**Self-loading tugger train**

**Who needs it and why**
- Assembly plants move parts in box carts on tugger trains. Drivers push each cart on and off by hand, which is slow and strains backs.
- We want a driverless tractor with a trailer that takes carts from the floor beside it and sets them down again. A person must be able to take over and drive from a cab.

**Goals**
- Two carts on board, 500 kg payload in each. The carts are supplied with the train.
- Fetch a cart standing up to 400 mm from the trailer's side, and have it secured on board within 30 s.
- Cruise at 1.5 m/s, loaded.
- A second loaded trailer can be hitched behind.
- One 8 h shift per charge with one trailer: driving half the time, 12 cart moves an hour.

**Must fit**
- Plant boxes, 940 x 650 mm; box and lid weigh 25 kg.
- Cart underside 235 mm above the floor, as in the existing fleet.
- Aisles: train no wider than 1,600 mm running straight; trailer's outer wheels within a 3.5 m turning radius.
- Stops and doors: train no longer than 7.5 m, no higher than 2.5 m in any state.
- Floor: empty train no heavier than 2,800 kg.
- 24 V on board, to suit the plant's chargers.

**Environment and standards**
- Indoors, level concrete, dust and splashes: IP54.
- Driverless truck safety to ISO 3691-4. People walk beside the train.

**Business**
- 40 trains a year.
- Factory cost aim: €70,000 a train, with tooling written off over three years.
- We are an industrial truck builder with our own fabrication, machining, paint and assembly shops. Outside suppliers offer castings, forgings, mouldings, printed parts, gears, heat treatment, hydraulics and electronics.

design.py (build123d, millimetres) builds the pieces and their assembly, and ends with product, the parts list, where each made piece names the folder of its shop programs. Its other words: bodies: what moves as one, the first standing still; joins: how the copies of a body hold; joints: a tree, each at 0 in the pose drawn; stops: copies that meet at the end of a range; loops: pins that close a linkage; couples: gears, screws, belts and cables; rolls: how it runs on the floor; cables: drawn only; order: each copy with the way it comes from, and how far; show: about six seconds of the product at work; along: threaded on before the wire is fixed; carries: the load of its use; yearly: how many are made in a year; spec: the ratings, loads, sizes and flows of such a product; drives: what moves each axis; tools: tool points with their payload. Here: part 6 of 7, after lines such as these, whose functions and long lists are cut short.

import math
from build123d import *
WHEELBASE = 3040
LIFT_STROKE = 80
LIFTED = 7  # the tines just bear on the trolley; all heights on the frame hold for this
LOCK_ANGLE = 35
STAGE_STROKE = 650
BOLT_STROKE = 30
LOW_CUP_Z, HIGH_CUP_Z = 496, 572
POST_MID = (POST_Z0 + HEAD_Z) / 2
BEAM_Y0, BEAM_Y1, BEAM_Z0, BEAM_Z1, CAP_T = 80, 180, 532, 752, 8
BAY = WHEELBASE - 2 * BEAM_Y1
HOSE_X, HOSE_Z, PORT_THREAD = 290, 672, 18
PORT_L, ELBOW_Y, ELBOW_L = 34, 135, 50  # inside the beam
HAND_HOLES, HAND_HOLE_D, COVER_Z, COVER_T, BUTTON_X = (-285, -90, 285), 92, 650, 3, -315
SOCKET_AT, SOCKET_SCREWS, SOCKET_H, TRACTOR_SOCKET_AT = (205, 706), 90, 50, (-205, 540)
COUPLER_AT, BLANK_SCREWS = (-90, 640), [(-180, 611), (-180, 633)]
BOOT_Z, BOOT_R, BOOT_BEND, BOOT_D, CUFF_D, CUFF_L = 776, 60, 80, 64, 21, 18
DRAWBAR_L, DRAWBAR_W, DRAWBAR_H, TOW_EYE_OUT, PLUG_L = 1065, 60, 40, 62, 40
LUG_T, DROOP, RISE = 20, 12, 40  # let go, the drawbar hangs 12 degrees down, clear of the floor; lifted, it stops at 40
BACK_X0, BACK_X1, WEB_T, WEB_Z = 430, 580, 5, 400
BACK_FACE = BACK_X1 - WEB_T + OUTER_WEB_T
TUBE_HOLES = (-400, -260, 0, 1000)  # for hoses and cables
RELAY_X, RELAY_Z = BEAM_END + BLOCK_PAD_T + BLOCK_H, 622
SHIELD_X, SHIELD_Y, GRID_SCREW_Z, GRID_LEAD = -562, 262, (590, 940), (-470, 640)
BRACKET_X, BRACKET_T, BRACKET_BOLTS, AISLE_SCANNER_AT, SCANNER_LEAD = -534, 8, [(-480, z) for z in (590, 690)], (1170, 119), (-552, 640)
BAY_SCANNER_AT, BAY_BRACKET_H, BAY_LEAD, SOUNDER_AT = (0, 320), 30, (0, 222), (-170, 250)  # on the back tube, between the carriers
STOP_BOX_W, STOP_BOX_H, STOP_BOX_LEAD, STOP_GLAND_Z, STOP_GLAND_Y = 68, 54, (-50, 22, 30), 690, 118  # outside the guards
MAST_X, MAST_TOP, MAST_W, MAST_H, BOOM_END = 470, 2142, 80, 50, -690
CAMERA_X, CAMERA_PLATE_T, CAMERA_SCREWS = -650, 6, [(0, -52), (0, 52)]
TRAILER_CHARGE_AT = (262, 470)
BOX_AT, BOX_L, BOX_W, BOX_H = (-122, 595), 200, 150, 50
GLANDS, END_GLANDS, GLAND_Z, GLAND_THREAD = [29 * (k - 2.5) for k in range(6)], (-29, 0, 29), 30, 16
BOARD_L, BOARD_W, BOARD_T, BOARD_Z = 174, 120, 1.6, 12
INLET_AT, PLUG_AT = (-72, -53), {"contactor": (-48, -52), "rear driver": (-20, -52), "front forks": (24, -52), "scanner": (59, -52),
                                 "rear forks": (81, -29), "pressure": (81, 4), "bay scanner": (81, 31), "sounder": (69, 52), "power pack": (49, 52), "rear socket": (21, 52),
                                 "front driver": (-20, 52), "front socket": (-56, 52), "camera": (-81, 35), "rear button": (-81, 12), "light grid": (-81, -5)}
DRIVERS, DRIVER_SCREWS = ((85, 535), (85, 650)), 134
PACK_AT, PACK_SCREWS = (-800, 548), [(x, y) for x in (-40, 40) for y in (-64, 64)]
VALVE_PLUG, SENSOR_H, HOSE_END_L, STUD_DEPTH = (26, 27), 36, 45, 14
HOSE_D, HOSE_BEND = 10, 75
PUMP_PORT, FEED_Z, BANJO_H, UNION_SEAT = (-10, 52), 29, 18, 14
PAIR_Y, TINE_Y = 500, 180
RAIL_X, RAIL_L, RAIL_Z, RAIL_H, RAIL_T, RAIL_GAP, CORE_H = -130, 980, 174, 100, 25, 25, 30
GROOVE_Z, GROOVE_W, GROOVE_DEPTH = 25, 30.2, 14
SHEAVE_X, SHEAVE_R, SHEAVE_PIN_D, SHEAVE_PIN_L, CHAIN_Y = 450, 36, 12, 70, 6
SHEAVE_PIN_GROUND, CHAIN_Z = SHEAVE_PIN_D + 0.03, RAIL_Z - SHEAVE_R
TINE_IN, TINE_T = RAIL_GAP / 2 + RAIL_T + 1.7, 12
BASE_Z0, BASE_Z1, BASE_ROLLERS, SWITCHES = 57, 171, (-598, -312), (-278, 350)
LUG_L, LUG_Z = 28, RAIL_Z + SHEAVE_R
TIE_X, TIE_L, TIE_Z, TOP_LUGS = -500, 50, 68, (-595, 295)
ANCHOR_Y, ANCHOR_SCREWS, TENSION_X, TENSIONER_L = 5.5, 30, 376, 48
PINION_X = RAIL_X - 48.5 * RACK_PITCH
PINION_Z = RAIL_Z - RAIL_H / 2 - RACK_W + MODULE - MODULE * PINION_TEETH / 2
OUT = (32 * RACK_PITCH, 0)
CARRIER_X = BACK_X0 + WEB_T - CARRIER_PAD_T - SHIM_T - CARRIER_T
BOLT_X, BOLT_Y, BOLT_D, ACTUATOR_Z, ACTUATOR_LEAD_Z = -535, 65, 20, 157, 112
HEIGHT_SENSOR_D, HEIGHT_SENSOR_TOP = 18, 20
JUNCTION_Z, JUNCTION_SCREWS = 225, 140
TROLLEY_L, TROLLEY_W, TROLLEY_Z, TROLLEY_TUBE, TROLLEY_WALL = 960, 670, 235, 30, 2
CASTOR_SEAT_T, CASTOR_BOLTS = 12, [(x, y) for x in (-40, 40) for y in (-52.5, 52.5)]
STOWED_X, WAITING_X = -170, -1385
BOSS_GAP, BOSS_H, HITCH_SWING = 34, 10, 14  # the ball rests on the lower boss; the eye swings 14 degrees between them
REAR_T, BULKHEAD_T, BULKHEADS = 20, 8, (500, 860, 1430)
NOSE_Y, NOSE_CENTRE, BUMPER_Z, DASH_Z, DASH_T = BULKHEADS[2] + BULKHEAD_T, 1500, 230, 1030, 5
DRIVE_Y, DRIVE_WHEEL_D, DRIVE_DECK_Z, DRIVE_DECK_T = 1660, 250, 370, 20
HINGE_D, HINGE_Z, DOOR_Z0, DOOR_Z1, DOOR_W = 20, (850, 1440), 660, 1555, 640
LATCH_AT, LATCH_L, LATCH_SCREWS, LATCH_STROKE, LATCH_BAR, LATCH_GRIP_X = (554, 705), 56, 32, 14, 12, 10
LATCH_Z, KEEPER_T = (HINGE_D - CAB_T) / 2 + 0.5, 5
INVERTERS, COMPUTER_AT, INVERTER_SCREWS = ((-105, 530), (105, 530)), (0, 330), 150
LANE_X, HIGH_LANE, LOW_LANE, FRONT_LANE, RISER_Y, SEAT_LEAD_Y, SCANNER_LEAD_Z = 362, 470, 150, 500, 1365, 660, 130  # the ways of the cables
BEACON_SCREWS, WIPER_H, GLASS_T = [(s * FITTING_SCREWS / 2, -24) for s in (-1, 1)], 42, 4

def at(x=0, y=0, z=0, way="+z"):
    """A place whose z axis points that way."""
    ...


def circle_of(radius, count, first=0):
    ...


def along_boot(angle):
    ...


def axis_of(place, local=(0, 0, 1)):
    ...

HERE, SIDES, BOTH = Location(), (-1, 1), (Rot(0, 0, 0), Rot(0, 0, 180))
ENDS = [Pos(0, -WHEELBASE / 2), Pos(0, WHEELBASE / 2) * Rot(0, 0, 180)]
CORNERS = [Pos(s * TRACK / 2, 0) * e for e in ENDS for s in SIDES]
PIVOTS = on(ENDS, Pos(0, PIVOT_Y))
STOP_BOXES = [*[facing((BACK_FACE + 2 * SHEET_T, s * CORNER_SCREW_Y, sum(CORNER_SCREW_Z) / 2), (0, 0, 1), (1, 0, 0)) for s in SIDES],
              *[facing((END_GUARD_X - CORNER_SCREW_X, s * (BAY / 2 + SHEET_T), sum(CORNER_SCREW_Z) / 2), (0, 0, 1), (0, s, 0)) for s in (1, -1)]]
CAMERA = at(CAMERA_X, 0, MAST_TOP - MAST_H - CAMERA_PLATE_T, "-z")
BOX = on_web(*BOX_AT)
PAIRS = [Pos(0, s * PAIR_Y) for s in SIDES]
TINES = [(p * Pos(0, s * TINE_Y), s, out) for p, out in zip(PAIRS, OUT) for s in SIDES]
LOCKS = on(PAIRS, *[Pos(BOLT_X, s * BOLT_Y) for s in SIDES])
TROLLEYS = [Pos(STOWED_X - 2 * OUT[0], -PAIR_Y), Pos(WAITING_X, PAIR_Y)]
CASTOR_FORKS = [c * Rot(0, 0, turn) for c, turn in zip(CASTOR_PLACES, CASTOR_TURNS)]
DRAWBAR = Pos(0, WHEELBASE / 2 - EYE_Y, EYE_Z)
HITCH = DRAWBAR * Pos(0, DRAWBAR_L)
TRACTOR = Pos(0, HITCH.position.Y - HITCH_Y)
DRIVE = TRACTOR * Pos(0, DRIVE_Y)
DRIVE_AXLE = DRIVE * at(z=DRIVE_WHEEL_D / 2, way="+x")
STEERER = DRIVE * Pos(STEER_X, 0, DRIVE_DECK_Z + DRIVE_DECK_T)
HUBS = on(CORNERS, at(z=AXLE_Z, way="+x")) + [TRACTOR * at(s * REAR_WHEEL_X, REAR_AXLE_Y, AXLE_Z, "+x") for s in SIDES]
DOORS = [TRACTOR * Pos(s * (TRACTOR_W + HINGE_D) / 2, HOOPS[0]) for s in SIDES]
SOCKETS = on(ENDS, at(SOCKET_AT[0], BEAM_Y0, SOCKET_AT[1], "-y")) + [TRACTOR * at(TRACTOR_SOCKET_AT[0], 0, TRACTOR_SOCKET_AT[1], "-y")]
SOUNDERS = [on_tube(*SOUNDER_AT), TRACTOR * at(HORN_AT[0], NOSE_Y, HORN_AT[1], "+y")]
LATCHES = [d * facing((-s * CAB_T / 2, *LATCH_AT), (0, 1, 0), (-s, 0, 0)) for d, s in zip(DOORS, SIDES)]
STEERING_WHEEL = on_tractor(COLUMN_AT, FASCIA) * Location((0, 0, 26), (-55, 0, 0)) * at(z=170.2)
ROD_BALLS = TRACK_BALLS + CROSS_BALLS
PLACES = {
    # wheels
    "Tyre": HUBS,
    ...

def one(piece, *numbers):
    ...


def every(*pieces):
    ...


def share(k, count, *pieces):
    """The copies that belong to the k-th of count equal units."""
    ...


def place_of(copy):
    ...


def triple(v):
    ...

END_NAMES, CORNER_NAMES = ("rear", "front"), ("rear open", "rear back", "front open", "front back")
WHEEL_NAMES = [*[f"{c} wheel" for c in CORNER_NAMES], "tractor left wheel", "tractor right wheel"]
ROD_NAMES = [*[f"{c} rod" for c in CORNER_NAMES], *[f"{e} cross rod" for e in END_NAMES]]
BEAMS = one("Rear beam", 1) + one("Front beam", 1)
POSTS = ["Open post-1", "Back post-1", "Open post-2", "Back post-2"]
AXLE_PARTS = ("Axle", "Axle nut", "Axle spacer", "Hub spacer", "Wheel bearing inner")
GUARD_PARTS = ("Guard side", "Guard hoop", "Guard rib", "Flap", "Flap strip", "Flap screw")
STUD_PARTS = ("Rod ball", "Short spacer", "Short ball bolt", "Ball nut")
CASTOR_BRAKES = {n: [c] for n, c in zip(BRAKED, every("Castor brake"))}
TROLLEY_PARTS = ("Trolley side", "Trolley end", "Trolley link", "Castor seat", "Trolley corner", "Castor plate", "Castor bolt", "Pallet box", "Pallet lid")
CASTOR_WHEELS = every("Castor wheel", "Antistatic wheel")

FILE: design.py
BODIES = {
    "rams": every("Ram sleeve", "Lift cylinder", "Taper cup", "Kingpin seal"),
    **{f"{c} fork": share(k, 4, "Fork cheek", "Fork crown", "Fork web", "Kingpin", "Taper cone", "Kingpin nut", "Axle cover", "Axle cover screw", *GUARD_PARTS) + share(k, 6, *AXLE_PARTS)
       + [f"{p}-{2 * k + 2}" for p in STUD_PARTS] for k, c in enumerate(CORNER_NAMES)},
    **{w: share(k, 6, "Tyre", "Rim", "Wheel bearing outer") for k, w in enumerate(WHEEL_NAMES)},
    **{f"{e} lever": share(k, 2, "Steering lever", "Pivot shaft", "Hinge eye", "Pivot nut", "Pivot grub", "Pivot cap", "Long spacer", "Long ball bolt") + one("Rod ball", 9 + 2 * k) + one("Ball nut", 11 + k)
       + [c for p in STUD_PARTS for c in one(p, 4 * k + 1, 4 * k + 3)] for k, e in enumerate(END_NAMES)},
    **{r: [every("Track rod", "Cross rod")[k], *share(k, 6, "Rod hexagon", "Rod end", "Rod nut")] for k, r in enumerate(ROD_NAMES)},
    "relay": every("Relay tube", "Relay stub", "Pendant lever", "Relay hub", "Relay pin", "Pillow insert", "Grub screw") + one("Rod ball", 10, 12) + [c for p in STUD_PARTS[1:] for c in one(p, 9, 10)],
    **{f"{e} middle rails": share(k, 2, "Half rail", "Rail core", "Rail screw", "Rail stop", "Rail stop screw", "Rack", "Rack screw", "Stop sleeve", "Stop screw", "Sheave pin") for k, e in enumerate(END_NAMES)},
    **{f"{e} top rails": share(k, 2, "Deck", "Top cheek", "Chain lug", "Top roller", "Top roller nut", "Back stop", "Back stop bolt") + share(2 + k, 4, "Chain pin", "Chain clip", "Side pad", "Side pad nut")
       + (share(0, 2, *TROLLEY_PARTS) if k == 0 else []) for k, e in enumerate(END_NAMES)},
    **{f"{e} cross shaft": share(k, 2, "Cross shaft", "Pinion", "Gearmotor output") + one("Spring pin", 3 * k + 1, 3 * k + 2, 3 * k + 3) for k, e in enumerate(END_NAMES)},
    **{f"sheave {k + 1}": share(k, 8, "Sheave") for k in range(8)},
    **{f"lock {k + 1}": share(k, 4, "Lock bolt", "Actuator rod") for k in range(4)},
    "waiting trolley": share(1, 2, *TROLLEY_PARTS),
    **{f"castor {k + 1}": share(k, 8, "Castor fork") + CASTOR_BRAKES.get(k, []) for k in range(8)},
    **{f"castor wheel {k + 1}": [c] for k, c in enumerate(CASTOR_WHEELS)},
    "drawbar": every("Drawbar head", "Drawbar lug", "Drawbar stop lug", "Drawbar tube", "Drawbar plug", "Drawbar pin", "Tow eye", "Tow eye nut") + one("Pin nut", 3),
    "drive unit": every("Slew inner", "Ring screw", "Ring gear", "Gearbox", "Traction motor", "Motor brake"),
    "drive wheel": every("Gearbox output", "Drive wheel", "Wheel bolt"),
    "steering pinion": every("Steering shaft", "Steering pinion") + one("Spring pin", 7),
    "wiper": every("Wiper arm"),
    "steering wheel": every("Steering wheel"),
    **{f"door {k + 1}": share(k, 2, "Door", "Door window", "Hinge barrel", "Door handle", "Handle screw", "Door magnet", "Door latch", "Latch screw") for k in range(2)},
    **{f"latch {k + 1}": share(k, 2, "Latch bolt") for k in range(2)},
}
LOOSE = [c for c in every(*PLACES) if not any(c in copies for copies in BODIES.values())]
BODIES["tractor"] = [c for c in LOOSE if place_of(c).position.Y > HITCH.position.Y - 1]
BODIES["frame"] = [c for c in LOOSE if c not in BODIES["tractor"]]


def join(how, copies, others):
    """Each of the copies to its share of the others, or the other way round."""
    n = max(len(copies), len(others))
    return [[copies[k * len(copies) // n], others[k * len(others) // n], how] for k in range(n)]


# Welds are MAG fillets, dressed flush under washers and head plates; on the stainless guards, TIG; weld nuts are projection-welded, or tacked where they sit in a tube.
# Threads without a lock nut or set screw are assembled with locking compound, which has no join of its own
JOINS = [
    *join("weld", every("Fork cheek"), every("Fork crown")), *join("weld", every("Fork cheek"), every("Fork web")), *join("weld", every("Kingpin"), every("Fork crown")),
    *join("weld", every("Kingpin"), every("Fork web")), *join("weld", every("Guard side"), every("Guard hoop")), *join("weld", every("Guard rib"), every("Guard hoop")),
    *join("press", every("Wheel bearing outer"), every("Rim")), *join("press", every("Taper cup"), every("Ram sleeve")), *join("press", every("Kingpin seal"), every("Ram sleeve")),
    *join("press", every("Ram bush"), every("Post barrel")), *join("press", every("Pivot bush"), every("Pivot tube")), *join("press", every("Boot"), every("Piston nut")),  # the boot is stretched over the nut
    *join("clamp", every("Boot clip"), every("Boot")), *join("clamp", every("Cuff clip"), every("Boot")),
    *join("crimp", every("Feed pipe"), every("Banjo union", "Pipe union")),  # by their cutting rings
    *join("press", every("Seal keeper"), every("Lift piston")), *join("press", every("Ram scraper"), every("Post barrel")),
    *join("weld", every("Post plate"), POSTS), *join("weld", every("Post plate"), every("Post barrel")), *join("weld", POSTS, BEAMS), *join("weld", every("Beam cap"), BEAMS),
    *join("weld", every("Beam tab"), BEAMS),
    *join("weld", every("Centre plate"), every("Centre post")), *join("weld", every("Centre plate"), every("Pivot tube")), *join("weld", every("Centre post"), BEAMS),
    *join("weld", every("Lock stop"), BEAMS), *join("weld", every("Jaw bar"), every("Jaw plate")),
    *join("weld", every("Inner web", "Outer web", "Corner plate", "Carrier pad", "Ballast"), every("Back tube")), *join("weld", every("Inner web", "Outer web"), every("Top flange")),
    *join("weld", every("Corner floor"), every("Corner plate")), *join("weld", BEAMS, every("Inner web")), *join("weld", one("Beam cap", 2, 3), every("Outer web")),
    *join("weld", every("Pivot shaft"), every("Steering lever")), *join("weld", every("Hinge eye"), every("Steering lever")), *join("press", every("Pivot cap"), every("Pivot shaft")),
    *join("weld", every("Relay hub"), every("Pendant lever")), *join("weld", every("Relay stub"), every("Relay tube")), *join("press", every("Relay pin"), every("Relay stub")),
    *join("weld", every("Bearing pad"), every("Back post")), *join("weld", every("Rod hexagon"), every("Track rod", "Cross rod")),
    *join("weld", every("Post nut"), POSTS), *join("weld", every("Jaw nut"), every("Centre post")), *join("weld", every("Web nut"), every("Inner web")),
    *join("weld", every("Cab nut")[:6], every("Cab back")), *join("weld", every("Cab nut")[6:], every("Cab front")),
    *join("weld", every("Drawbar head", "Drawbar plug"), every("Drawbar tube")), *join("weld", every("Drawbar lug", "Drawbar stop lug"), every("Drawbar head")),
    *join("weld", every("Mast foot", "Boom"), every("Mast")), *join("weld", every("Camera plate"), every("Boom")), *join("press", every("Boom plug"), every("Boom")),
    *join("weld", every("Base cheek"), every("Carrier plate")),
    *[j for k in range(4) for tie in share(k, 4, "Tine tie", "Tension plate") for j in join("weld", share(k, 4, "Base cheek"), [tie])],
    *join("weld", one("Stop block", 1, 2, 3, 4), one("Base cheek", 1, 4, 5, 8)), *join("weld", one("Base cheek", 2, 3, 6, 7), every("Motor bridge")), *join("weld", every("Lock sleeve"), every("Motor bridge")),
    *join("press", every("Shaft bush"), one("Base cheek", 2, 3, 6, 7)), *join("press", every("Sheave pin"), [c for k in range(4) for c in 2 * one("Half rail", 2 * k + 1)]),
    *join("weld", every("Top cheek"), every("Deck")), *join("weld", every("Chain lug"), every("Deck")), *join("press", every("Chain pin"), every("Anchor block", "Chain anchor", "Chain lug")),
    *join("clamp", every("Chain clip"), every("Chain pin")),
    *join("press", every("Torque bush"), every("Torque arm")), *join("press", every("Torque bush"), every("Torque pin")),
    *join("press", one("Spring pin", 1, 2, 3, 4, 5, 6), every("Cross shaft")), *join("press", one("Spring pin", 7), every("Steering shaft")),
    *[j for k in range(2) for end in share(k, 2, "Trolley end")[1:3] for j in join("weld", share(k, 2, "Trolley side"), [end])],
    *[j for n in range(8) for part in share(n, 8, "Trolley link", "Castor seat") for j in join("weld", [part], share(n // 4 * 2 + n % 2, 4, "Trolley end"))],
    *join("weld", every("Trolley corner"), one("Trolley end", 4, 1, 8, 5)),
    *[j for k in range(2) for j in join("rests", share(k, 2, "Pallet box"), share(k, 2, "Trolley end")[::3])], *join("rests", every("Pallet lid"), every("Pallet box")),
    *[j for side in share(0, 2, "Trolley side") for j in join("rests", [side], share(0, 2, "Deck"))],
    *[j for wall in every("Rear plate", "Rear bulkhead", "Middle bulkhead", "Front bulkhead", "Battery floor", "Foot board") for j in join("weld", [wall], every("Tractor side"))],
    *join("weld", every("Hitch boss"), every("Hitch jaw")), *join("clamp", every("Hitch clip"), every("Hitch pin")),
    *join("weld", every("Wheel cheek", "Hitch jaw"), every("Rear plate")), *join("weld", every("Wheel cheek"), every("Rear bulkhead")), *join("weld", one("Stop block", 5, 6) + every("Battery guide"), every("Battery floor")),
    *join("weld", every("Front bulkhead", "Bumper"), every("Drive deck")), *join("weld", every("Bumper"), every("Tractor side")), *join("weld", every("Cab lug"), 2 * every("Tractor side")),
    *join("rests", every("Battery"), every("Back tube")), *join("rests", every("Traction battery"), every("Battery floor")),
    *join("weld", every("Cowl lug"), every("Bumper", "Dash")), *join("weld", every("Latch keeper"), one("Cab hoop", 2)),
    *join("weld", every("Cab foot"), every("Cab hoop")), *join("weld", every("Roof"), every("Cab hoop")), *join("weld", every("Cab back", "Cab front"), every("Cab hoop")),
    *join("weld", every("Hinge pin"), one("Cab hoop", 1)), *join("weld", every("Hinge barrel"), every("Door")),
    *join("clamp", every("Socket"), every("Loop plug", "Cable plug")),  # by the locking lever
    *join("glue", every("Rear window", "Windscreen"), every("Cab back", "Cab front")), *join("glue", every("Door window"), every("Door")), *join("glue", every("Door magnet"), every("Door")),
    *join("glue", every("Window trim"), every("Rear window")), *join("glue", every("Cover cap"), every("Cab back")), *join("glue", every("Side reflector"), every("Corner angle")),
]


def joint(name, kind, parent, child, place, axis=None, **more):
    return {"name": name, "type": kind, "on": parent, "moves": child, "at": triple(place.position), "axis": triple(axis or axis_of(place)), **more}


DIP = math.degrees(math.asin((LIFT_STROKE - LIFTED) / DRAWBAR_L))  # of the drawbar, with the frame raised
FORK_WAY, UP, DOWN = (-1, 0, 0), (0, 0, 1), (0, 0, -1)
JOINTS = [
    joint("lift", "slide", "rams", "frame", CORNERS[0] * at(z=HIGH_CUP_Z), range=[-LIFTED, LIFT_STROKE - LIFTED]),
    joint("steering", "hinge", "frame", "front lever", PIVOTS[1] * at(z=POST_MID), range=[-LOCK_ANGLE, LOCK_ANGLE]),
    joint("rear steering", "hinge", "frame", "rear lever", PIVOTS[0] * at(z=POST_MID)),
    joint("relay", "hinge", "frame", "relay", at(RELAY_X, 0, RELAY_Z, "+y")),
    *[joint(f"{c} kingpin", "hinge", "rams", f"{c} fork", corner * at(z=LOW_CUP_Z)) for c, corner in zip(CORNER_NAMES, CORNERS)],
    *[joint(w, "hinge", parent, w, hub, (1, 0, 0)) for w, hub, parent in zip(WHEEL_NAMES, HUBS, [*[f"{c} fork" for c in CORNER_NAMES], "tractor", "tractor"])],
    # The lift tilts the track rods: they are set for travel, with the frame raised, and the wheels toe by 2 degrees at rest; drawn straight
    *[joint(r, "ball", f"{r.split()[0]} lever", r, a) for r, (a, b) in zip(ROD_NAMES, ROD_BALLS)],
    *[joint(f"{e} reach", "slide", "frame", f"{e} middle rails", p * at(PINION_X, TINE_Y, RAIL_Z), FORK_WAY, range=[-out, STAGE_STROKE - out]) for e, p, out in zip(END_NAMES, PAIRS, OUT)],
    *[joint(f"{e} top stage", "slide", f"{e} middle rails", f"{e} top rails", p * at(-2 * out, TINE_Y, RAIL_Z + GROOVE_Z), FORK_WAY, range=[-out, STAGE_STROKE - out]) for e, p, out in zip(END_NAMES, PAIRS, OUT)],
    *[joint(f"{e} cross shaft", "hinge", "frame", f"{e} cross shaft", p * at(PINION_X, 0, PINION_Z, "-y")) for e, p in zip(END_NAMES, PAIRS)],
    *[joint(f"sheave {k + 1}", "hinge", f"{END_NAMES[k // 4]} middle rails", f"sheave {k + 1}", p) for k, p in enumerate(PLACES["Sheave"])],
    *[joint(f"lock {k + 1}", "slide", "frame", f"lock {k + 1}", p * at(z=BASE_Z1), range=[0, BOLT_STROKE]) for k, p in enumerate(LOCKS)],
    joint("waiting trolley", "slide", "frame", "waiting trolley", TROLLEYS[1] * at(z=TROLLEY_Z), FORK_WAY, range=[WAITING_X - STOWED_X, 300], loose=True),
    *[joint(f"castor {k + 1}", "hinge", ("rear top rails", "waiting trolley")[k // 4], f"castor {k + 1}", p * at(z=-11)) for k, p in enumerate(CASTOR_FORKS)],
    *[joint(f"castor wheel {k + 1}", "hinge", f"castor {k + 1}", f"castor wheel {k + 1}", place_of(c)) for k, c in enumerate(CASTOR_WHEELS)],
    # The drawbar dips as the frame rises, and on a ramp it rises with the tractor; the hitch takes up the angle
    joint("drawbar", "hinge", "front lever", "drawbar", DRAWBAR, (1, 0, 0), range=[-DROOP, RISE], after={"lift": LIFT_STROKE - LIFTED, "hitch.lean": -DIP}),
    joint("hitch", "ball", "drawbar", "tractor", HITCH, range={"tilt": [-HITCH_SWING, HITCH_SWING], "lean": [-HITCH_SWING, HITCH_SWING], "turn": [-70, 70]}),
    joint("tractor steering", "hinge", "tractor", "drive unit", DRIVE * at(z=DRIVE_DECK_Z), range=[-90, 90]),
    joint("steering pinion", "hinge", "tractor", "steering pinion", STEERER),
    joint("steering wheel", "hinge", "tractor", "steering wheel", STEERING_WHEEL),
    joint("wiper", "hinge", "tractor", "wiper", PLACES["Wiper arm"][0] * at(z=WIPER_H), range=[0, 75]),
    joint("traction", "hinge", "drive unit", "drive wheel", DRIVE_AXLE),
    *[joint(f"door {k + 1}", "hinge", "tractor", f"door {k + 1}", d * at(z=HINGE_Z[0]), (0, 0, -s), range=[0, 180], lifts_off=True, after={f"latch {k + 1}": LATCH_STROKE})
      for k, (d, s) in enumerate(zip(DOORS, SIDES))],
    *[joint(f"latch {k + 1}", "slide", f"door {k + 1}", f"latch {k + 1}", p * at(z=LATCH_Z + LATCH_BAR / 2), (0, -1, 0), range=[0, LATCH_STROKE]) for k, p in enumerate(LATCHES)],
]


def put(copies, way=None, travel=150):
    """Steps for copies that don't touch each other. They come from that way, or each along its own z axis."""
    ways = {}
    for c in copies:
        ways.setdefault(tuple(triple(way or axis_of(place_of(c)))), []).append(c)
    return [{"put": some, "from": list(w), "travel": travel} for w, some in ways.items()]


def fit(copies, local, travel=150):
    """The same, with the way given in each copy's own axes."""
    return [step for c in copies for step in put([c], axis_of(place_of(c), local), travel)]


def steer(copy, *moves):
    """A step whose way in has several straight moves, from the copy's place outward."""
    return {"put": [copy], "path": [triple(m) for m in moves]}


def unit(copies, way, travel):
    return [{"put": copies, "from": triple(way), "travel": travel}]


def group(name, first, steps, way=None, travel=300):
    """Builds a group aside, and puts it in if it has a way."""
    return [{"group": name, "steps": [{"put": first}, *steps]}, *(unit([f"@{name}"], way, travel) if way else [])]


def wheel_group(k, way=None):
    inner, outer = share(k, 6, "Wheel bearing inner"), share(k, 6, "Wheel bearing outer")
    sides = [axis_of(place_of(c)) for c in inner]
    return group(WHEEL_NAMES[k], share(k, 6, "Tyre", "Rim"), [
        *unit([inner[0], outer[0]], sides[0], 60), *put(share(k, 6, "Hub spacer"), sides[1]), *unit([inner[1], outer[1]], sides[1], 60)], way, 700)


def axle_steps(k):
    return [*put(share(k, 6, "Axle spacer"), DOWN, 250), *put(share(k, 6, "Axle"), (-1 if k == 4 else 1, 0, 0), 260), *put(share(k, 6, "Axle nut"), travel=30)]


def wheel_unit(k):
    name, mine = CORNER_NAMES[k], lambda *pieces: share(k, 4, *pieces)
    cups, cones, cheeks, sides = mine("Taper cup"), mine("Taper cone"), mine("Fork cheek"), mine("Guard side")
    return group(f"{name} unit", mine("Fork crown"), [
        *fit(cheeks, DOWN, 50), *put(mine("Fork web"), DOWN, 320), *put(mine("Kingpin")),
        *group(f"{name} guard", mine("Guard hoop"), [
            *fit(sides[:1], (-1, 0, 0), 30), *fit(sides[1:], (1, 0, 0), 30), *put(mine("Guard rib"), travel=30), *fit(mine("Flap"), (0, 1, 0), 60), *put(mine("Flap strip"), travel=30),
            *put(mine("Flap screw"), travel=30)], DOWN, 320),
        *wheel_group(k, DOWN), *axle_steps(k), *fit(mine("Axle cover"), (1, 0, 0), 40), *put(mine("Axle cover screw"), travel=40),
        *group(f"{name} ram", mine("Ram sleeve"), [*unit([cups[0], cones[0]], DOWN, 50), *put(mine("Kingpin seal"), DOWN, 30), *unit([cups[1], cones[1]], UP, 150)], UP, 160),
        *put(mine("Kingpin nut")), *put(one("Short spacer", 2 * k + 2)), *rod(k, UP), *put(one("Short ball bolt", 2 * k + 2), travel=90),
        steer(f"Ball nut-{2 * k + 2}", (0, 0, -22), 150 * axis_of(CORNERS[k], (0, 1, 0)))], DOWN, 250)


def lift_head(k):
    mine = lambda *pieces: share(k, 4, *pieces)
    return group(f"{CORNER_NAMES[k]} head", mine("Lift piston"), [*put(mine("Piston seal"), DOWN, 30), *put(mine("Seal keeper"), DOWN, 30), *put(mine("Head plate"), travel=60), *put(mine("Piston nut"), travel=50)], UP)


def end_module(k):
    out, mine = axis_of(ENDS[k], (0, -1, 0)), lambda *pieces: share(k, 2, *pieces)
    posts = [step for n in (2 * k, 2 * k + 1) for low, high in [share(n, 4, "Post plate")] for step in
             group(f"{CORNER_NAMES[n]} post", [POSTS[n]], [*put(share(n, 4, "Post nut"), UP, 200), *put([low], DOWN, 30), *put(share(n, 4, "Post barrel"), UP, 260), *put([high], UP, 30)], out)]
    low, high = mine("Centre plate")
    return group(f"{END_NAMES[k]} module", [BEAMS[k]], [
        *fit(mine("Beam cap")[:1], (-1, 0, 0), 30), *fit(mine("Beam cap")[1:], (1, 0, 0), 30), *posts,
        *group(f"{END_NAMES[k]} centre post", mine("Centre post"), [*put(mine("Jaw nut"), UP, 200), *put([low], DOWN, 30), *put(mine("Pivot tube"), UP, 270), *put([high], UP, 30)], out),
        *put(mine("Lock stop", "Beam tab"), DOWN, 30), *put(mine("Bearing pad"), (1, 0, 0), 30)], out)


def steering(k):
    out, mine = axis_of(ENDS[k], (0, -1, 0)), lambda *pieces: share(k, 2, *pieces)
    return [
        *group(f"{END_NAMES[k]} lever", mine("Steering lever"), [*put(mine("Pivot shaft"), travel=40), *put(mine("Hinge eye"), out, 40), *put(mine("Thrust washer")[:1], travel=310),
                                                               *put(one("Short spacer", 4 * k + 1, 4 * k + 3) + mine("Long spacer"), travel=30)], DOWN, 380),
        *put(one("Short ball bolt", 4 * k + 1, 4 * k + 3), travel=90), *[steer(c, (0, 0, 17.3), (45 * s, 0, 0), 300 * out) for c, s in zip(one("Ball nut", 4 * k + 1, 4 * k + 3), SIDES)],
        *put(mine("Thrust washer")[1:], travel=60), *put(mine("Pivot nut"), travel=60), *put(mine("Pivot grub"), travel=30), *put(mine("Pivot cap"), travel=40),
        *group(f"{END_NAMES[k]} pendant", mine("Pendant lever"), put(mine("Relay hub"), travel=40), out, 100), *put(mine("Relay pin"), (0, 0, 1), 90),
        *put(one("Short spacer", 9 + k), travel=30), *rod(4 + k, out), *put(one("Short ball bolt", 9 + k) + mine("Long ball bolt"), travel=90),
        steer(f"Ball nut-{9 + k}", -22 * out, (100, 0, 0)), *put(one("Ball nut", 11 + k), travel=40)]


def rod(k, way_in):
    ends, balls, nuts = share(k, 6, "Rod end"), share(k, 6, "Rod ball"), share(k, 6, "Rod nut")
    steps = [step for n in range(2) for way in [axis_of(place_of(nuts[n]))] for step in group(f"{ROD_NAMES[k]} end {n + 1}", [ends[n], balls[n]], put([nuts[n]], -way, 40), way, 40)]
    return group(ROD_NAMES[k], [every("Track rod", "Cross rod")[k]], put(share(k, 6, "Rod hexagon"), travel=320) + steps, way_in, 250)


def pinned(*numbers, travel=12):
    return [*put(one("Chain pin", *numbers), travel=travel), *fit(one("Chain clip", *numbers), (0, -1, 0), 10)]


def tine(k):
    mine, name = lambda *pieces: share(k, 4, *pieces), f"tine {k + 1}"
    return group(name, mine("Rail core"), [
        *fit(mine("Half rail"), (0, 1, 0), 40), *put(mine("Rail screw"), travel=60), *put(mine("Rack"), DOWN, 30), *put(mine("Rack screw"), travel=50),
        *group(f"{name} top", mine("Deck"), [*put(mine("Top cheek", "Chain lug"), DOWN, 30), *pinned(9 + 2 * k, 10 + 2 * k, travel=60),
                                             *put(share(4 + k, 8, "Side pad"), travel=27), *put(share(4 + k, 8, "Side pad nut"), travel=20),
                                             *put(mine("Top roller"), travel=27), *put(mine("Top roller nut"), travel=20)], FORK_WAY, 1000),
        *put(mine("Sheave"), DOWN, 120), *put(mine("Sheave pin"), travel=90), *put(mine("Rail stop"), DOWN, 100), *put(mine("Rail stop screw"), travel=60)], FORK_WAY, 1050)


def tensioner(k):
    front, back = share(k, 4, "Tension nut")
    return group(f"tensioner {k + 1}", share(k, 4, "Chain anchor"), put([front], (1, 0, 0), 40) + pinned(5 + k), FORK_WAY, 50) + put([back], travel=30)


def anchor(k):
    return group(f"anchor {k + 1}", share(k, 4, "Anchor block"), pinned(k + 1)) + [steer(f"@anchor {k + 1}", (TIE_L + 5, 0, 0), (0, 0, -120))]


def fork_pair(k):
    mine, cheeks, name = lambda *pieces: share(k, 2, *pieces), share(k, 2, "Base cheek"), END_NAMES[k]
    locks = [step for n in (2 * k, 2 * k + 1) for step in (*unit(share(n, 4, "Lock actuator", "Actuator rod"), DOWN, 60), *put(share(n, 4, "Lock bolt"), travel=80))]
    return group(f"{name} forks", mine("Carrier plate"), [
        *put(cheeks[1:3], FORK_WAY, 220), *group(f"{name} bridge", mine("Motor bridge"), put(mine("Lock sleeve"), travel=40), UP), *put(mine("Tine tie", "Tension plate"), DOWN, 120),
        *group(f"{name} outer cheek 1", cheeks[:1], put(one("Stop block", 2 * k + 1), (0, 1, 0), 30), (0, -1, 0)),
        *group(f"{name} outer cheek 2", cheeks[3:], put(one("Stop block", 2 * k + 2), (0, -1, 0), 30), (0, 1, 0)),
        *fit(mine("Shaft bush"), (0, 0, -1), 20), *put(mine("Base roller"), travel=27), *put(mine("Base roller nut"), travel=20), *put(mine("Buffer"), travel=30),
        *put(mine("Proximity switch"), travel=30), *put(mine("Height sensor"), travel=60), *tensioner(2 * k), *tensioner(2 * k + 1),
        *put(share(k, 4, "Side pad"), travel=27), *put(share(k, 4, "Side pad nut"), travel=20), *put(mine("Torque pin"), travel=20),
        *put(mine("Junction box"), travel=60), *put(mine("Junction screw")), *locks], FORK_WAY, 250)


def fork_drive(k):
    mine = lambda *pieces: share(k, 2, *pieces)
    return [*tine(2 * k), *tine(2 * k + 1), *put(mine("Stop sleeve"), DOWN, 100), *put(mine("Stop screw")),
            *anchor(2 * k), *anchor(2 * k + 1), *put(mine("Anchor screw"), travel=40), *put(mine("Pinion"), DOWN, 80),
            *group(f"gearmotor {k + 1}", mine("Fork gearmotor", "Gearmotor output"), [*put(mine("Torque arm"), travel=20), *put(mine("Gearmotor screw"), travel=40), *put(mine("Torque bush"), travel=30)]),
            steer(f"@gearmotor {k + 1}", (0, 25, 0), (0, 0, -150)),
            *put(mine("Cross shaft"), (0, 1 - 2 * k, 0), 480), *put(one("Spring pin", 3 * k + 1, 3 * k + 2, 3 * k + 3), travel=70), *put(mine("Back stop")), *put(mine("Back stop bolt"))]


def trolley(k):
    mine = lambda *pieces: share(k, 2, *pieces)
    ends = mine("Trolley end")
    castors = [step for n in range(4 * k, 4 * k + 4) for step in unit([*share(n, 8, "Castor plate", "Castor fork"), *CASTOR_BRAKES.get(n, []), CASTOR_WHEELS[n]], DOWN, 40)]
    return group(f"trolley {k + 1}", mine("Trolley side")[:1], [
        *put(ends[1:3], DOWN, 50), *put(mine("Trolley side")[1:], UP, 50), *put(mine("Trolley link"), DOWN, 50), *put(ends[::3], DOWN, 50), *put(mine("Castor seat"), DOWN, 30),
        *put(mine("Trolley corner"), travel=30), *castors,
        *[steer(c, (0, 0, -16.5), (2 * x, 2 * y, 0)) for c, (x, y) in zip(mine("Castor bolt"), 4 * CASTOR_BOLTS)], *put(mine("Pallet box")), *put(mine("Pallet lid"), travel=60)], UP, 900)


def door(k):
    mine, out = lambda *pieces: share(k, 2, *pieces), (SIDES[k], 0, 0)
    return group(f"door {k + 1}", mine("Door"), [
        *put(mine("Hinge barrel"), (0, -1, 0), 30), *put(mine("Door window"), out, 30), *put(mine("Door handle"), travel=30), *put(mine("Handle screw"), travel=30), *put(mine("Door magnet"), travel=30),
        *unit(mine("Door latch", "Latch bolt"), -Vector(out), 40), *put(mine("Latch screw"), travel=30)]) + [steer(f"@door {k + 1}", (0, 0, 32), 400 * Vector(out))]


AHEAD, ASTERN, LEFT, RIGHT = (0, 1, 0), (0, -1, 0), (-1, 0, 0), (1, 0, 0)
TRACTOR_STEPS = [
    *put(every("Wheel cheek"), AHEAD), *[step for k in range(2) for step in group(f"hitch jaw {k + 1}", share(k, 2, "Hitch jaw"), put(share(k, 2, "Hitch boss"), travel=30), ASTERN)],
    *put(every("Rear bulkhead"), AHEAD), *put(one("Tractor side", 1), LEFT), *put(one("Tractor side", 2), RIGHT),
    *group("battery floor", every("Battery floor"), put(one("Stop block", 5, 6) + every("Battery guide"), travel=30), DOWN, 160), *put(every("Middle bulkhead"), UP, 600), *put(every("Foot board"), DOWN, 200),
    *put(every("Front bulkhead"), AHEAD), *put(every("Cab lug"), UP), *put(every("Drive deck"), AHEAD), *put(every("Bumper"), AHEAD, 550), *put(one("Cowl lug", 1, 2), UP),
    *wheel_group(4, DOWN), *wheel_group(5, DOWN), *axle_steps(4), *axle_steps(5),
    *group("drive unit", every("Gearbox", "Gearbox output", "Traction motor", "Motor brake"), [
        *put(every("Ring gear"), travel=420), *unit(every("Slew outer", "Slew inner"), UP, 420), *put(every("Ring screw"), travel=420), *put(every("Drive wheel"), LEFT, 200), *put(every("Wheel bolt"))], DOWN, 520),
    *put(every("Slew bolt")),
    *group("steering drive", every("Steering motor", "Steering shaft"), [*put(every("Steering pinion"), DOWN, 70), *put(one("Spring pin", 7), travel=60)], UP, 400), *put(every("Steering motor screw"), travel=320),
    *put(every("Bulkhead grommet"), travel=30), *put(every("Gear guard"), DOWN, 380), *put(every("Gear guard screw"), travel=60),
    *put(one("Scanner", 1, 2), DOWN), *put(one("Scanner screw", 1, 2, 3, 4), travel=40), *put(every("Traction inverter", "Steering inverter", "Computer"), travel=100), *put(every("Pedal", "Brake pedal"), travel=600),
    *put(every("Inverter screw"), travel=100),
    *put(one("Socket", 3) + one("Charge socket", 1)), *put(one("Socket screw", 5, 6, 7, 8)), *put(one("Sounder", 2), DOWN), *put(one("Sounder screw", 3, 4), travel=30),
    *group("dash", every("Dash"), [
        *put(one("Cowl lug", 3, 4), DOWN, 60), *unit(every("Steering column", "Steering wheel"), ASTERN, 60), *put(every("Touchscreen") + one("Stop button", 1, 4, 5), travel=80),
        *put(every("Fascia screw") + one("Stop button nut", 1, 4, 5), travel=60)], UP, 400),
    *put(every("Deck cover"), travel=200), *put(one("Panel screw", 1, 2, 3, 4, 5, 6)),
    *group("cab", every("Roof"), [
        *put(every("Cab hoop"), DOWN, 200), *put(every("Cab foot"), DOWN, 30), *group("cab back", every("Cab back"), put(every("Cab nut")[:6], travel=30), ASTERN),
        *group("cab front", every("Cab front"), put(every("Cab nut")[6:], travel=30), AHEAD), *put(share(0, 2, "Hinge pin", "Latch keeper"), LEFT, 40), *put(share(1, 2, "Hinge pin", "Latch keeper"), RIGHT, 40),
        *put(every("Rear window"), ASTERN, 30), *put(every("Windscreen"), AHEAD, 30), *put(every("Window trim", "Cover cap", "Wiper grommet"), travel=30),
        *put(every("Beacon", "Work lamp", "Window clamp", "Mirror"), travel=60), *unit(every("Wiper motor", "Wiper arm"), ASTERN, 60), *put(every("Cab screw"))], UP, 700),
    *[steer(c, (0, 0, 60), (0, 200 if n < 2 else -200, 0), (300 * SIDES[n % 2], 0, 0)) for n, c in enumerate(every("Cab bolt"))],
    # What is serviced goes in with the cab on: the battery on a jib and the seat by hand, both through a doorway, and the cowl from the front
    steer("Traction battery-1", (0, 0, 130), (0, 20, 0), (0, 0, 445), (0, 60, 0), (900, 0, 0)),
    *group("seat", every("Seat plate"), [*put(every("Seat"), travel=40), *put(every("Seat bolt"), travel=60)]), steer("@seat", (0, 0, 20), (0, 105, 0), (0, 0, 130), (900, 0, 0)),
    *[steer(c, 180 * axis_of(place_of(c)), (800, 0, 0)) for c in one("Panel screw", 7, 8)], *put(every("Cowl"), AHEAD, 720), *put(every("Cowl screw")), *door(0), *door(1),
]
ORDER = [
    {"put": every("Back tube")}, *put(every("Carrier pad"), LEFT), *put(one("Corner plate", 1), ASTERN), *put(one("Corner plate", 2), AHEAD),
    *group("inner web", every("Inner web"), put(every("Web nut"), travel=30), LEFT),
    *put(every("Outer web", "Ballast"), RIGHT),
    *put(one("Corner floor", 1), ASTERN), *put(one("Corner floor", 2), AHEAD), *put(every("Top flange")), *end_module(0), *end_module(1), *put(every("Tube grommet", "Beam grommet"), travel=30),
    *put(one("Ram bush", 1, 3, 5, 7), travel=160), *put(one("Ram bush", 2, 4, 6, 8)), *put(every("Ram scraper"), DOWN, 30), *put(every("Pivot bush")),
    *[step for k in range(4) for step in wheel_unit(k)], *put(every("Lift cylinder"), travel=200), *[step for k in range(4) for step in lift_head(k)],
    *put(every("Head screw"), travel=60), *put(every("Burst valve"), travel=50), *put(every("Hose nipple"), travel=40), *put(every("Boot clip"), travel=40), *put(every("Boot"), travel=60), *put(every("Cuff clip"), travel=20),
    *put(every("Bulkhead nipple", "Coupler", "Grid gland", "Scanner gland", "Stop gland")),
    *put(every("Bulkhead nut")), *[steer(c, 16 * way, (-20, 0, 0), 150 * way) for c in every("Hose elbow") for way in [axis_of(place_of(c))]],
    *[step for k in range(2) for step in group(f"{END_NAMES[k]} cover", share(k, 2, "Beam cover"), [*put(one("Stop button", k + 2), travel=60), *put(one("Stop button nut", k + 2), travel=60)], (0, -SIDES[k], 0), 100)],
    *put(every("Cover screw"), travel=40),
    *group("aisle scanner", every("Scanner bracket"), [*put(one("Scanner", 3), travel=30), *put(one("Scanner screw", 5, 6), travel=40)], ASTERN, 100), *put(every("Bracket bolt"), travel=40),
    *group("bay scanner", every("Bay bracket"), [*put(one("Scanner", 4), travel=30), *put(one("Bay bracket screw", 1, 2), travel=40)], LEFT, 100), *put(one("Bay bracket screw", 3, 4, 5, 6)),
    *put(one("Sounder", 1)), *put(one("Sounder screw", 1, 2)),
    *group("relay", every("Relay tube"), [
        *fit(every("Relay stub"), (0, 0, -1), 40), *[step for k in range(2) for step in unit(share(k, 2, "Pillow block", "Pillow insert"), (0, SIDES[k], 0), 150)], *put(every("Grub screw"), travel=30)], RIGHT),
    *put(every("Pillow washer"), travel=20), *put(every("Pillow bolt")),
    *steering(0), *steering(1),
    *put(every("Power pack", "Flow divider", "Fork driver", "Contactor"), travel=200), *put(every("Pack screw"), travel=200),
    *[steer(c, STUD_DEPTH * axis_of(place_of(c)), (-200, 0, 0)) for c in every("Banjo union", "Pipe union")], steer("Feed pipe-1", (0, 18, 0), (-200, 0, 0)),
    *[steer(c, STUD_DEPTH * axis_of(place_of(c)), (-35, 0, 0), (0, 50, 0), (-165, 0, 0)) for c in every("Hose end")], *put(every("Holding valve", "Pressure sensor")),
    *group("controller", every("Control box"), [
        *put(every("Cable gland"), travel=30), *put(every("Gland nut"), travel=20), *put(every("Controller board"), travel=70), *put(every("Board screw"), travel=70), *put(every("Box gasket"), travel=20),
        *put(every("Box lid"), travel=20), *put(every("Lid screw"), travel=30)], LEFT, 200),
    *put(every("Master switch")), *put(every("Switch screw")), *put(every("Unit screw"), travel=200), *put(every("Hatch cover")), *put(every("Hatch screw")),
    *put(every("Battery"), travel=400), *put(every("Battery clamp"), LEFT), *put(every("Clamp screw")), *put(one("Charge socket", 2)), *put(one("Socket screw", 9, 10)),
    *put(every("Tail shim"), travel=30), *put(every("Shim screw"), travel=30), *put(every("Carrier shim"), LEFT),
    *fork_pair(0), *fork_pair(1), *put(every("Carrier washer"), travel=20), *put(every("Carrier bolt"), travel=60), *fork_drive(0), *fork_drive(1),
    *put(every("Entry guide"), LEFT), *put(every("Guide screw", "Beam tab screw")), *fit(every("Relay guard"), (0, -1, 0), 250), *put(every("Relay guard screw"), travel=40),
    *[step for k in range(2) for step in group(f"{END_NAMES[k]} jaw", share(k, 2, "Jaw plate"), fit(share(k, 2, "Jaw bar"), (0, -1, 0), 30), (0, SIDES[k], 0))],
    *[steer(c, 40 * axis_of(place_of(c)), (4 * place_of(c).position.X, 0, 0)) for c in every("Jaw washer", "Jaw screw")], *put(every("Jaw pin")), *put(one("Pin nut", 1, 2), travel=40), *put(one("Socket", 1, 2)), *put(one("Socket screw", 1, 2, 3, 4)),
    *put(every("End guard stud")), *put(every("Guard spacer"), travel=80), *put(every("End guard")), *put(every("End guard nut"), travel=260), *put(every("Back guard"), RIGHT), *put(every("Back guard screw")),
    *fit(every("Corner angle"), (1, -1, 0)), *put(every("Side reflector"), travel=20), *put(every("Grid shield"), AHEAD), *put(every("Corner screw", "Stop box screw")),

    *put(every("Stop box"), travel=30), *put(every("Corner nut"), travel=30), *put(one("Stop button", 6, 7, 8, 9), travel=50), *put(every("Light grid"), RIGHT), *put(every("Shield screw")),
    *group("mast", every("Mast"), [*put(every("Mast foot"), DOWN), *put(every("Boom"), UP), *put(every("Camera plate"), DOWN), *put(every("Boom plug"), LEFT), *put(every("Camera")), *put(every("Camera screw"))], UP),
    *put(every("Mast bolt")),
    *group("drawbar", every("Drawbar tube"), [
        *put(every("Drawbar head"), ASTERN), *put(every("Drawbar lug", "Drawbar stop lug"), ASTERN), *put(every("Drawbar plug"), AHEAD),
        *group("tow eye", every("Tow eye", "Tow ball"), put(every("Tow eye nut"), ASTERN, 70), AHEAD, 70)], AHEAD),
    *put(every("Drawbar pin"), travel=240), *put(one("Pin nut", 3), travel=40),
    *group("tractor", every("Rear plate"), TRACTOR_STEPS, AHEAD), *put(every("Hitch pin")), *put(every("Hitch knob"), travel=40), *put(every("Hitch clip"), LEFT, 70),
    *put(every("Loop plug", "Cable plug"), travel=40), *trolley(0), *trolley(1),
]


def lead(d, finish, *points):
    """A cable through points (body, place, direction)."""
    return {"d": d, "finish": finish, "through": [[body, triple(p), triple(Vector(way).normalized())] for body, p, way in points]}


def route(d, finish, body, *corners, origin=HERE, last=None, radius=None):
    """A cable laid along straight runs, with bends of that radius, or of three and a bit diameters."""
    points = [(origin * Pos(*c)).position for c in corners]
    ways = [(b - a).normalized() for a, b in zip(points, points[1:])]
    through = [(body, points[0], ways[0])]
    for p, a, b in zip(points[1:], ways, ways[1:]):
        back = (radius or 3.2 * d) * math.tan(math.radians(a.get_angle(b)) / 2)
        through += [(body, p - a * back, a), (body, p + b * back, b)]
    return lead(d, finish, *through, (last or body, points[-1], ways[-1]))


SHEATH, PLUS, GREY_SHEATH = "black rubber", "red rubber", "grey plastic"
INSIDE = WHEELBASE / 2 - ELBOW_Y  # the line of the hoses in the end beams
GLAND_X, GLAND_Y = BACK_X1 - WEB_T - GLAND_Z, [BOX_AT[0] - x for x in GLANDS]
SHEATH_END, PLUG_Z = BOX_W / 2 - 11, BOARD_Z + BOARD_T + 11  # in the control box
GLAND_LOW, GLAND_HIGH = BOX_AT[1] - SHEATH_END, BOX_AT[1] + SHEATH_END
GLAND_END, END_GLAND_Z = BOX_AT[0] - BOX_L / 2 + 11, [BOX_AT[1] + y for y in END_GLANDS]


def lift_hose(k):
    """From the ram, through its boot, in a loop to the end beam."""
    boot, end, side = PLACES["Boot"][k], SIDES[k // 2], SIDES[k % 2]
    tip = boot * along_boot(BOOT_BEND)
    loop = [((-345, 70, 800), (0.6, 0.3, -0.75)), ((-295, 45, 690), (0.1, -0.7, -0.7))] if side < 0 else [((440, 165, 780), (-0.55, 0.2, -0.8)), ((325, 90, 680), (-0.55, -0.8, -0.15))]
    return lead(13, SHEATH, ("frame", (boot * Pos(0, 0, 29)).position, UP), *[("frame", (tip * Pos(0, 0, z)).position, axis_of(tip)) for z in (0, CUFF_L)],
                *[("frame", (x, end * (WHEELBASE / 2 + y), z), (a, end * b, c)) for (x, y, z), (a, b, c) in loop],
                ("frame", (side * HOSE_X, end * (WHEELBASE / 2 - BEAM_Y0 + 19), HOSE_Z), (0, -end, 0)))


def leaf_chain(k, s):
    """From the base, round a sheave on the middle rail, to the top rail, which so runs twice as far."""
    (base, _, out), name, n = TINES[k], END_NAMES[k // 2], int(s < 0)
    y, x = base.position.Y + s * CHAIN_Y, RAIL_X + s * SHEAVE_X - out
    middle = f"{name} middle rails"
    return lead(7, "blackened steel", ("frame", ((TIE_X + TIE_L / 2, TENSION_X - TENSIONER_L)[n], y, CHAIN_Z), (s, 0, 0)), (middle, (x, y, CHAIN_Z), (s, 0, 0)), (middle, (x + s * SHEAVE_R, y, RAIL_Z), UP),
                (middle, (x, y, RAIL_Z + SHEAVE_R), (-s, 0, 0)), (f"{name} top rails", (TOP_LUGS[n] + s * LUG_L / 2 - 2 * out, y, LUG_Z), (-s, 0, 0)))


def fork_leads(k):
    y, s, socket, port = SIDES[k] * PAIR_Y, SIDES[k], DRIVERS[k][1] - 36, (CARRIER_X - 34, JUNCTION_Z - 8)
    return [
        route(11, SHEATH, "frame", (525, 85, socket), (480, 85, socket), (505, 8 * s, socket), (505, 8 * s, 308), (505, y + 8, 308), (320, y + 8, 308), (320, y + 95, 122), (0, y + 95, 122), (-50, y, 122), (-99, y, 122)),
        route(7, GREY_SHEATH, "frame", (GLAND_X, GLAND_Y[5 - k], GLAND_LOW), (GLAND_X, GLAND_Y[5 - k], 470), (505 + 9 * s, -268, 470), (505 + 9 * s, -268, 292), (505 + 9 * s, y - 8, 292), (338, y - 8, 292),
              (338, y, port[1]), (port[0], y, port[1])),
        *[route(5, GREY_SHEATH, "frame", (port[0], y + 24 * n, port[1]), (345, y + 24 * n, port[1]), (345, y + n * BOLT_Y, ACTUATOR_LEAD_Z), (BOLT_X + 25, y + n * BOLT_Y, ACTUATOR_LEAD_Z)) for n in SIDES],
        route(4, GREY_SHEATH, "frame", (port[0], y + 36, port[1]), (260, y + 36, port[1]), (200, y, 208), (BOLT_X, y, 208), (BOLT_X, y, BASE_Z1 + HEIGHT_SENSOR_TOP)),
        *[route(4, GREY_SHEATH, "frame", (port[0], y + 12 * n, port[1]), (310, y + 12 * n, port[1]), (310, y - 64 + 4 * n, 129), (x, y - 64 + 4 * n, 129), (x, y - TINE_Y + TINE_IN + TINE_T + 40, 129))
          for x, n in zip(SWITCHES, SIDES)]]


def cores(gland, edge, plug, z):
    """In the control box, from a cable's stripped end to its plug on the board."""
    x = GLANDS[gland]
    return route(2.2, GREY_SHEATH, "frame", (x, edge * SHEATH_END, GLAND_Z), (x, edge * 56, GLAND_Z), (x, edge * 36, z), (*PLUG_AT[plug], z), (*PLUG_AT[plug], PLUG_Z), origin=BOX)


def end_cores(gland, plug, z):
    """The same, from the glands in its end."""
    y, (px, py) = END_GLANDS[gland], PLUG_AT[plug]
    return route(2.2, GREY_SHEATH, "frame", (BOX_L / 2 - 11, y, GLAND_Z), (76, y, GLAND_Z), (50, y, z), (50, py, z), (px, py, z), (px, py, PLUG_Z), origin=BOX)


def stop_lead(k):
    """From a stop box, through its gland, to the button on the nearer end beam, with which it lies in series."""
    (x, y, z), gland, end = STOP_BOX_LEAD, PLACES["Stop gland"][k].position, SIDES[k in (1, 2)]
    contacts, bend, start = [(STOP_BOXES[k] * at(*p, z)).position for p in ((-7, 7), (-22, y), (x, y))]
    lane, button = end * (INSIDE + 30), [(BUTTON_X - 6, end * (INSIDE + 30), COVER_Z), (BUTTON_X - 6, end * (BAY / 2 - COVER_T + 45), COVER_Z)]
    if k > 1:
        return route(5, GREY_SHEATH, "frame", contacts, bend, (start.X, start.Y, 838), (gland.X, gland.Y, 806), (gland.X, gland.Y, COVER_Z), *button)
    return route(5, GREY_SHEATH, "frame", contacts, bend, (start.X, gland.Y, gland.Z), (540, gland.Y, gland.Z), (521, end * 1290, 674), (521, lane, 674), (440, lane, 590), (BUTTON_X - 6, lane, 590), *button)


def hose(*corners):
    return route(HOSE_D, SHEATH, "frame", *corners, radius=HOSE_BEND)


def ram_hose(k):
    """From the divider along the beams to a ram's fitting. The front ones pass under the battery, in the back tube; the far hose passes over the near one's elbow."""
    end, side, start = SIDES[k // 2], SIDES[k % 2], (PLACES["Hose end"][k] * at(z=HOSE_END_L)).position
    y, z, tip = end * INSIDE, HOSE_Z - 9 * side, side * HOSE_X + ELBOW_L
    down, up, low = TUBE_HOLES[0] - 9 * side, TUBE_HOLES[3] + 9 * side, 354 - 6 * side
    under_battery = [(496, -560, start.Z), (496, down, start.Z), (496, down, low), (496, up, low), (496, up, z)] if end > 0 else []
    over_elbow = [(400, y, HOSE_Z + 20), (tip + 120, y, HOSE_Z + 20)] if side < 0 else []
    return hose(start, start + Vector(0, 40 * end, 0), *under_battery, (504, end * 1250, z), (512, y, z), *over_elbow, (tip + 30, y, HOSE_Z), (tip, y, HOSE_Z))


def divider_leads(k):
    """To a holding valve from the power pack's terminals, and to a pressure sensor through the four-hole insert of one gland."""
    coil, sensor = (PLACES["Holding valve"][k] * at(0, *VALVE_PLUG)).position, (PLACES["Pressure sensor"][k] * at(z=SENSOR_H)).position
    y, top, (dx, dz), lane = PACK_AT[0] - 8 + 5 * k, 721 + 5 * k, circle_of(2.2, 4, 45)[k], sensor.Z - 4 * k
    return [route(4, GREY_SHEATH, "frame", (coil.X, y, PACK_AT[1] + PUMP_PORT[1]), (coil.X, y, top), (coil.X, coil.Y, top), coil),
            route(3, GREY_SHEATH, "frame", *[(GLAND_X + dx, y, END_GLAND_Z[2] + dz) for y in (GLAND_END, -290)], (443, -340, lane), (443, sensor.Y + 40, lane), (443, sensor.Y, sensor.Z), sensor)]


def to_button(end):
    """Low along an end beam, and up to its stop button."""
    y = end * (INSIDE + 20)
    return (BUTTON_X, y, 600), (BUTTON_X, y, COVER_Z), (BUTTON_X, end * (BAY / 2 - COVER_T + 45), COVER_Z)


def supply_core(finish, start_x, x):
    """The same, to the board's supply terminal."""
    return lead(2, finish, *[("frame", (BOX * Pos(*p)).position, axis_of(BOX, (0, 1, 0))) for p in ((start_x, -SHEATH_END, GLAND_Z), (x, INLET_AT[1] - 3, BOARD_Z + 6))])


def in_tractor(d, finish, *corners, last=None):
    return route(d, finish, "tractor", *corners, origin=TRACTOR, last=last)


def forward(side, dx, dz, start, turn=350):
    """From a unit on the rear bulkhead, past the battery and under the foot board."""
    x = side * LANE_X + dx
    return start, (start[0], turn, start[2]), (x, turn, HIGH_LANE + dz), (x, 720, HIGH_LANE + dz), (x, 720, LOW_LANE + dz)


def riser(side, dx, dz, top):
    """On through the foot board, and up the front bulkhead."""
    return (side * LANE_X + dx, RISER_Y - dz, LOW_LANE + dz), (side * LANE_X + dx, RISER_Y - dz, top)


def into_nose(side, dx, dz, top):
    """On through that bulkhead, and up under the cowl."""
    x, y = side * LANE_X + dx, NOSE_Y + 100
    return *riser(side, dx, dz, FRONT_LANE + dz), (x, y, FRONT_LANE + dz), (x, y, top)


def computer_port(x):
    return x, BULKHEADS[0] - 80, COMPUTER_AT[1] - 66


# Trailer supply: battery 24 V 120 Ah -> master switch -> 150 A fuse -> two-channel contactor. It charges in place through the socket on the back beam (60 A, 16 mm2).
#   24 V power rail, 150 A peak, 25 mm2: power pack 1.2 kW (70 A), two fork drivers (26 A, 52 A peak, each on a 40 A fuse and 6 mm2), which feed the fork motors and their brakes and read their encoders through one hybrid cable each.
#   24 V control rail, on a 10 A fuse ahead of the contacts: controller board, which makes 5 V and 3.3 V. Each lead that leaves the board has a branch fuse there:
#     0.5 A for the sensors of each fork pair, 1 A for the drivers' logic, 2 A for the two scanners, 1 A for camera, light grid, pressure sensors and sounder. The sockets carry no supply.
#   24 V safe rail, 7.5 A, through the contactor's auxiliary contact: 2.5 A for each pair of lock actuators (0.9 A each), 4 A for pump relay, lowering valve and four holding valves (0.5 A each); the board switches them.
#   Inputs, through the junction boxes: four proximity switches on the rails, two height sensors, and the end switches of each lock. The light grid checks the bay's mouth before the train moves off.
#   Each ram has a holding valve after the divider, open only to lower, and a pressure sensor behind it. They weigh the load all through the lift (12.8 kg a bar and ram):
#     over 580 kg, or with under 1 bar in the back rams, it is set down again and the forks don't draw it in. The frame would rise off those rams at 839 kg, and tip at 949.
#   CAN joins board, fork drivers, scanners, camera and both sockets, with a suppressor at each of its seven plugs on the board; the camera's Ethernet pair runs on through the front socket to the computer. The sounder warns before lift or forks move.
#   Each fork driver runs outward only while the other pair's home switch is closed, by a wire of its own.
# Tractor supply: battery 24 V 400 Ah with a fuse for each lead and a contactor. It charges in place through the rear socket (160 A, 50 mm2); to change it, the seat comes out and a jib lifts it through a doorway.
#   24 V power rail: traction inverter, 160 A and 350 A peak (50 mm2 in, 3 x 25 mm2 out), for the drive motor, its encoder and brake; steering inverter 50 A (6 mm2) for the steering motor, its encoder and brake.
#   24 V control rail, 6 A, on its own lead from the battery: computer, which reads two scanners, both pedals, steering wheel, horn push, seat switch and screen, and switches horn, beacon, work lamp and wiper.
#   The brake pedal doses the drive motor's braking, and pressed home it drops the spring brake. The computer keeps the steering within 26 degrees while a trailer is plugged in.
# Stop circuit, in two channels, fed by the computer, and fused with 3.15 A there and on each board: the tractor's three buttons and two scanners -> drawbar cable -> the trailer's six buttons
#   -> four force-guided relays, which aisle and bay scanner hold -> rear socket -> any further trailer -> loop plug -> back through every socket to the coils of all contactors.
#   The loop plug goes in the train's last socket. In the tractor's own, it lets that run alone; the computer then finds no trailer on the bus, and a dead one is towed by a driver.
#   The aisle scanner watches the floor strip that the forks sweep, 90 high. The bay scanner watches both slots from behind the trolleys, 350 high. The forks' travel selects the fields of both.
#   On a stop all brakes close, the lowering and holding valves shut and the locks stay as they are.
CABLES = [
    *[lift_hose(k) for k in range(4)],
    *[ram_hose(k) for k in range(4)], *[cable for k in range(4) for cable in divider_leads(k)],
    hose((ELBOW_L - COUPLER_AT[0], INSIDE, COUPLER_AT[1]), (400, INSIDE, COUPLER_AT[1]), (520, INSIDE, 663), (514, 1009, 663), (514, 1009, 350), (514, -391, 350), (514, -391, 722), (514, -1150, 722),
         (520, -1260, 663), (520, -INSIDE, 663), (400, -INSIDE, COUPLER_AT[1]), (ELBOW_L + COUPLER_AT[0], -INSIDE, COUPLER_AT[1])),  # idle here; it passes a hydraulic tractor's oil on to a standard trailer
    *[leaf_chain(k, s) for k in range(4) for s in SIDES],
    route(11, PLUS, "frame", (485, 300, 694), (485, 250, 694), (478, 100, 680), (478, -135, 680), (478, -135, 722)),
    route(11, PLUS, "frame", (492, -135, 722), (492, -135, 630), (444, -40, 630), (444, 190, 630), (485, 190, 630)),
    route(11, SHEATH, "frame", (524, 300, 708), (524, 208, 708), (524, 208, 665)),
    *[route(9, finish, "frame", (BACK_FACE, TRAILER_CHARGE_AT[0] + dy, TRAILER_CHARGE_AT[1]), (x, TRAILER_CHARGE_AT[0] + dy, TRAILER_CHARGE_AT[1]), (x, TRAILER_CHARGE_AT[0] + dy, z), (x, 300, z))
      for finish, dy, x, z in ((PLUS, -6, 498, 710), (SHEATH, 6, 510, 694))],
    route(11, PLUS, "frame", (485, 190, 580), (444, 190, 580), (444, -1060, 580), (513, -1060, 548), (513, -1008, 548)),
    route(11, SHEATH, "frame", (485, 190, 565), (444, 190, 565), (444, -1075, 565), (520, -1075, 525), (520, -1008, 525)),
    *[route(9, SHEATH, "frame", (485, 190, z), (452, 190, z), (452, 110, d[1] - 36), (525, 110, d[1] - 36)) for z, d in zip((548, 605), DRIVERS)],
    route(7, GREY_SHEATH, "frame", (GLAND_X, GLAND_Y[0], GLAND_LOW), (GLAND_X, GLAND_Y[0], 468), (GLAND_X, 208, 468), (GLAND_X, 208, 515)),
    route(7, GREY_SHEATH, "frame", (GLAND_X, GLAND_Y[1], GLAND_LOW), (GLAND_X, GLAND_Y[1], 452), (GLAND_X, 20, 452), (495, 60, 452), (495, 60, 499), (525, 60, 499)),
    route(7, GREY_SHEATH, "frame", (GLAND_X, GLAND_Y[0], GLAND_HIGH), (GLAND_X, GLAND_Y[0], 720), (497, 60, 720), (497, 60, 614), (525, 60, 614)),
    route(7, GREY_SHEATH, "frame", (GLAND_X, GLAND_Y[1], GLAND_HIGH), (GLAND_X, GLAND_Y[1], 715), (MAST_X, 0, 715), (MAST_X, 0, MAST_TOP - MAST_H / 2), (CAMERA_X, 0, MAST_TOP - MAST_H / 2), CAMERA.position),
    route(7, GREY_SHEATH, "frame", (GLAND_X, GLAND_Y[2], GLAND_HIGH), (GLAND_X, GLAND_Y[2], 730), (540, -250, 730), (478, -560, 630), (478, -790, 630), (478, -790, 600)),
    route(8, GREY_SHEATH, "frame", (GLAND_X, GLAND_Y[3], GLAND_HIGH), (GLAND_X, GLAND_Y[3], 720), (GLAND_X, -1180, 720), (514, -1280, 681), (514, -1375, 681), (SOCKET_AT[0], -1375, SOCKET_AT[1]), SOCKETS[0].position),
    route(5, GREY_SHEATH, "frame", (GLAND_X, GLAND_Y[4], GLAND_HIGH), (GLAND_X, GLAND_Y[4], 710), (558, -400, 710), (558, -1180, 710), (505, -1290, 690), (505, -1365, 690), (420, -1365, 712), (-350, -1365, 712),
          (-420, -1365, GRID_LEAD[1]), (GRID_LEAD[0], -1365, GRID_LEAD[1]), (GRID_LEAD[0], SHIELD_Y - WHEELBASE / 2, GRID_LEAD[1]), (SHIELD_X + 31, SHIELD_Y - WHEELBASE / 2, GRID_LEAD[1])),
    route(8, GREY_SHEATH, "frame", (GLAND_X, GLAND_Y[2], GLAND_LOW), (GLAND_X, GLAND_Y[2], 460), (510, -250, 460), (510, -250, 330), (514, 991, 330), (514, 991, 681), (514, 1375, 681), (-SOCKET_AT[0], 1375, SOCKET_AT[1]),
          SOCKETS[1].position),
    route(5, GREY_SHEATH, "frame", (GLAND_X, GLAND_Y[5], GLAND_HIGH), (GLAND_X, GLAND_Y[5], 700), (566, -400, 718), (566, -1180, 718), (505, -1290, 654), (505, -INSIDE - 20, 654), (440, -INSIDE - 20, 600), *to_button(-1)),
    route(5, GREY_SHEATH, "frame", (SOCKETS[1] * at(0, -7)).position, (-SOCKET_AT[0], INSIDE + 20, SOCKET_AT[1] - 7), (-SOCKET_AT[0], INSIDE + 20, 600), *to_button(1)),
    route(6, GREY_SHEATH, "frame", (GLAND_X, GLAND_Y[3], GLAND_LOW), (GLAND_X, GLAND_Y[3], 456), (498, -252, 456), (498, -252, 340), (505, 1000, 340), (505, 1000, 690), (505, 1365, 690), (420, 1365, 712), (-350, 1365, 712),
          (-480, 1365, SCANNER_LEAD[1]), *[(SCANNER_LEAD[0], y, SCANNER_LEAD[1]) for y in (1365, 1295)], *[(SCANNER_LEAD[0], AISLE_SCANNER_AT[0], z) for z in (510, AISLE_SCANNER_AT[1] + 58)]),
    route(6, GREY_SHEATH, "frame", *[(GLAND_X, y, END_GLAND_Z[0]) for y in (GLAND_END, -275)], (505, -275, 490), (505, -275, BAY_LEAD[1]), (505, *BAY_LEAD), (385, *BAY_LEAD), (385, BAY_LEAD[0], BAY_SCANNER_AT[1] - 58)),
    route(5, GREY_SHEATH, "frame", *[(GLAND_X, y, END_GLAND_Z[1]) for y in (GLAND_END, -290)], (521, -259, 480), (521, -259, SOUNDER_AT[1]), (521, *SOUNDER_AT), SOUNDERS[0].position),
    *[stop_lead(k) for k in range(4)], *fork_leads(0), *fork_leads(1),
    supply_core(PLUS, GLANDS[0] - 1, INLET_AT[0]), supply_core(SHEATH, GLANDS[0] + 2, INLET_AT[0] + 5.08),
    *[end_cores(k, plug, 38 + 2.4 * k) for k, plug in enumerate(("bay scanner", "sounder", "pressure"))],
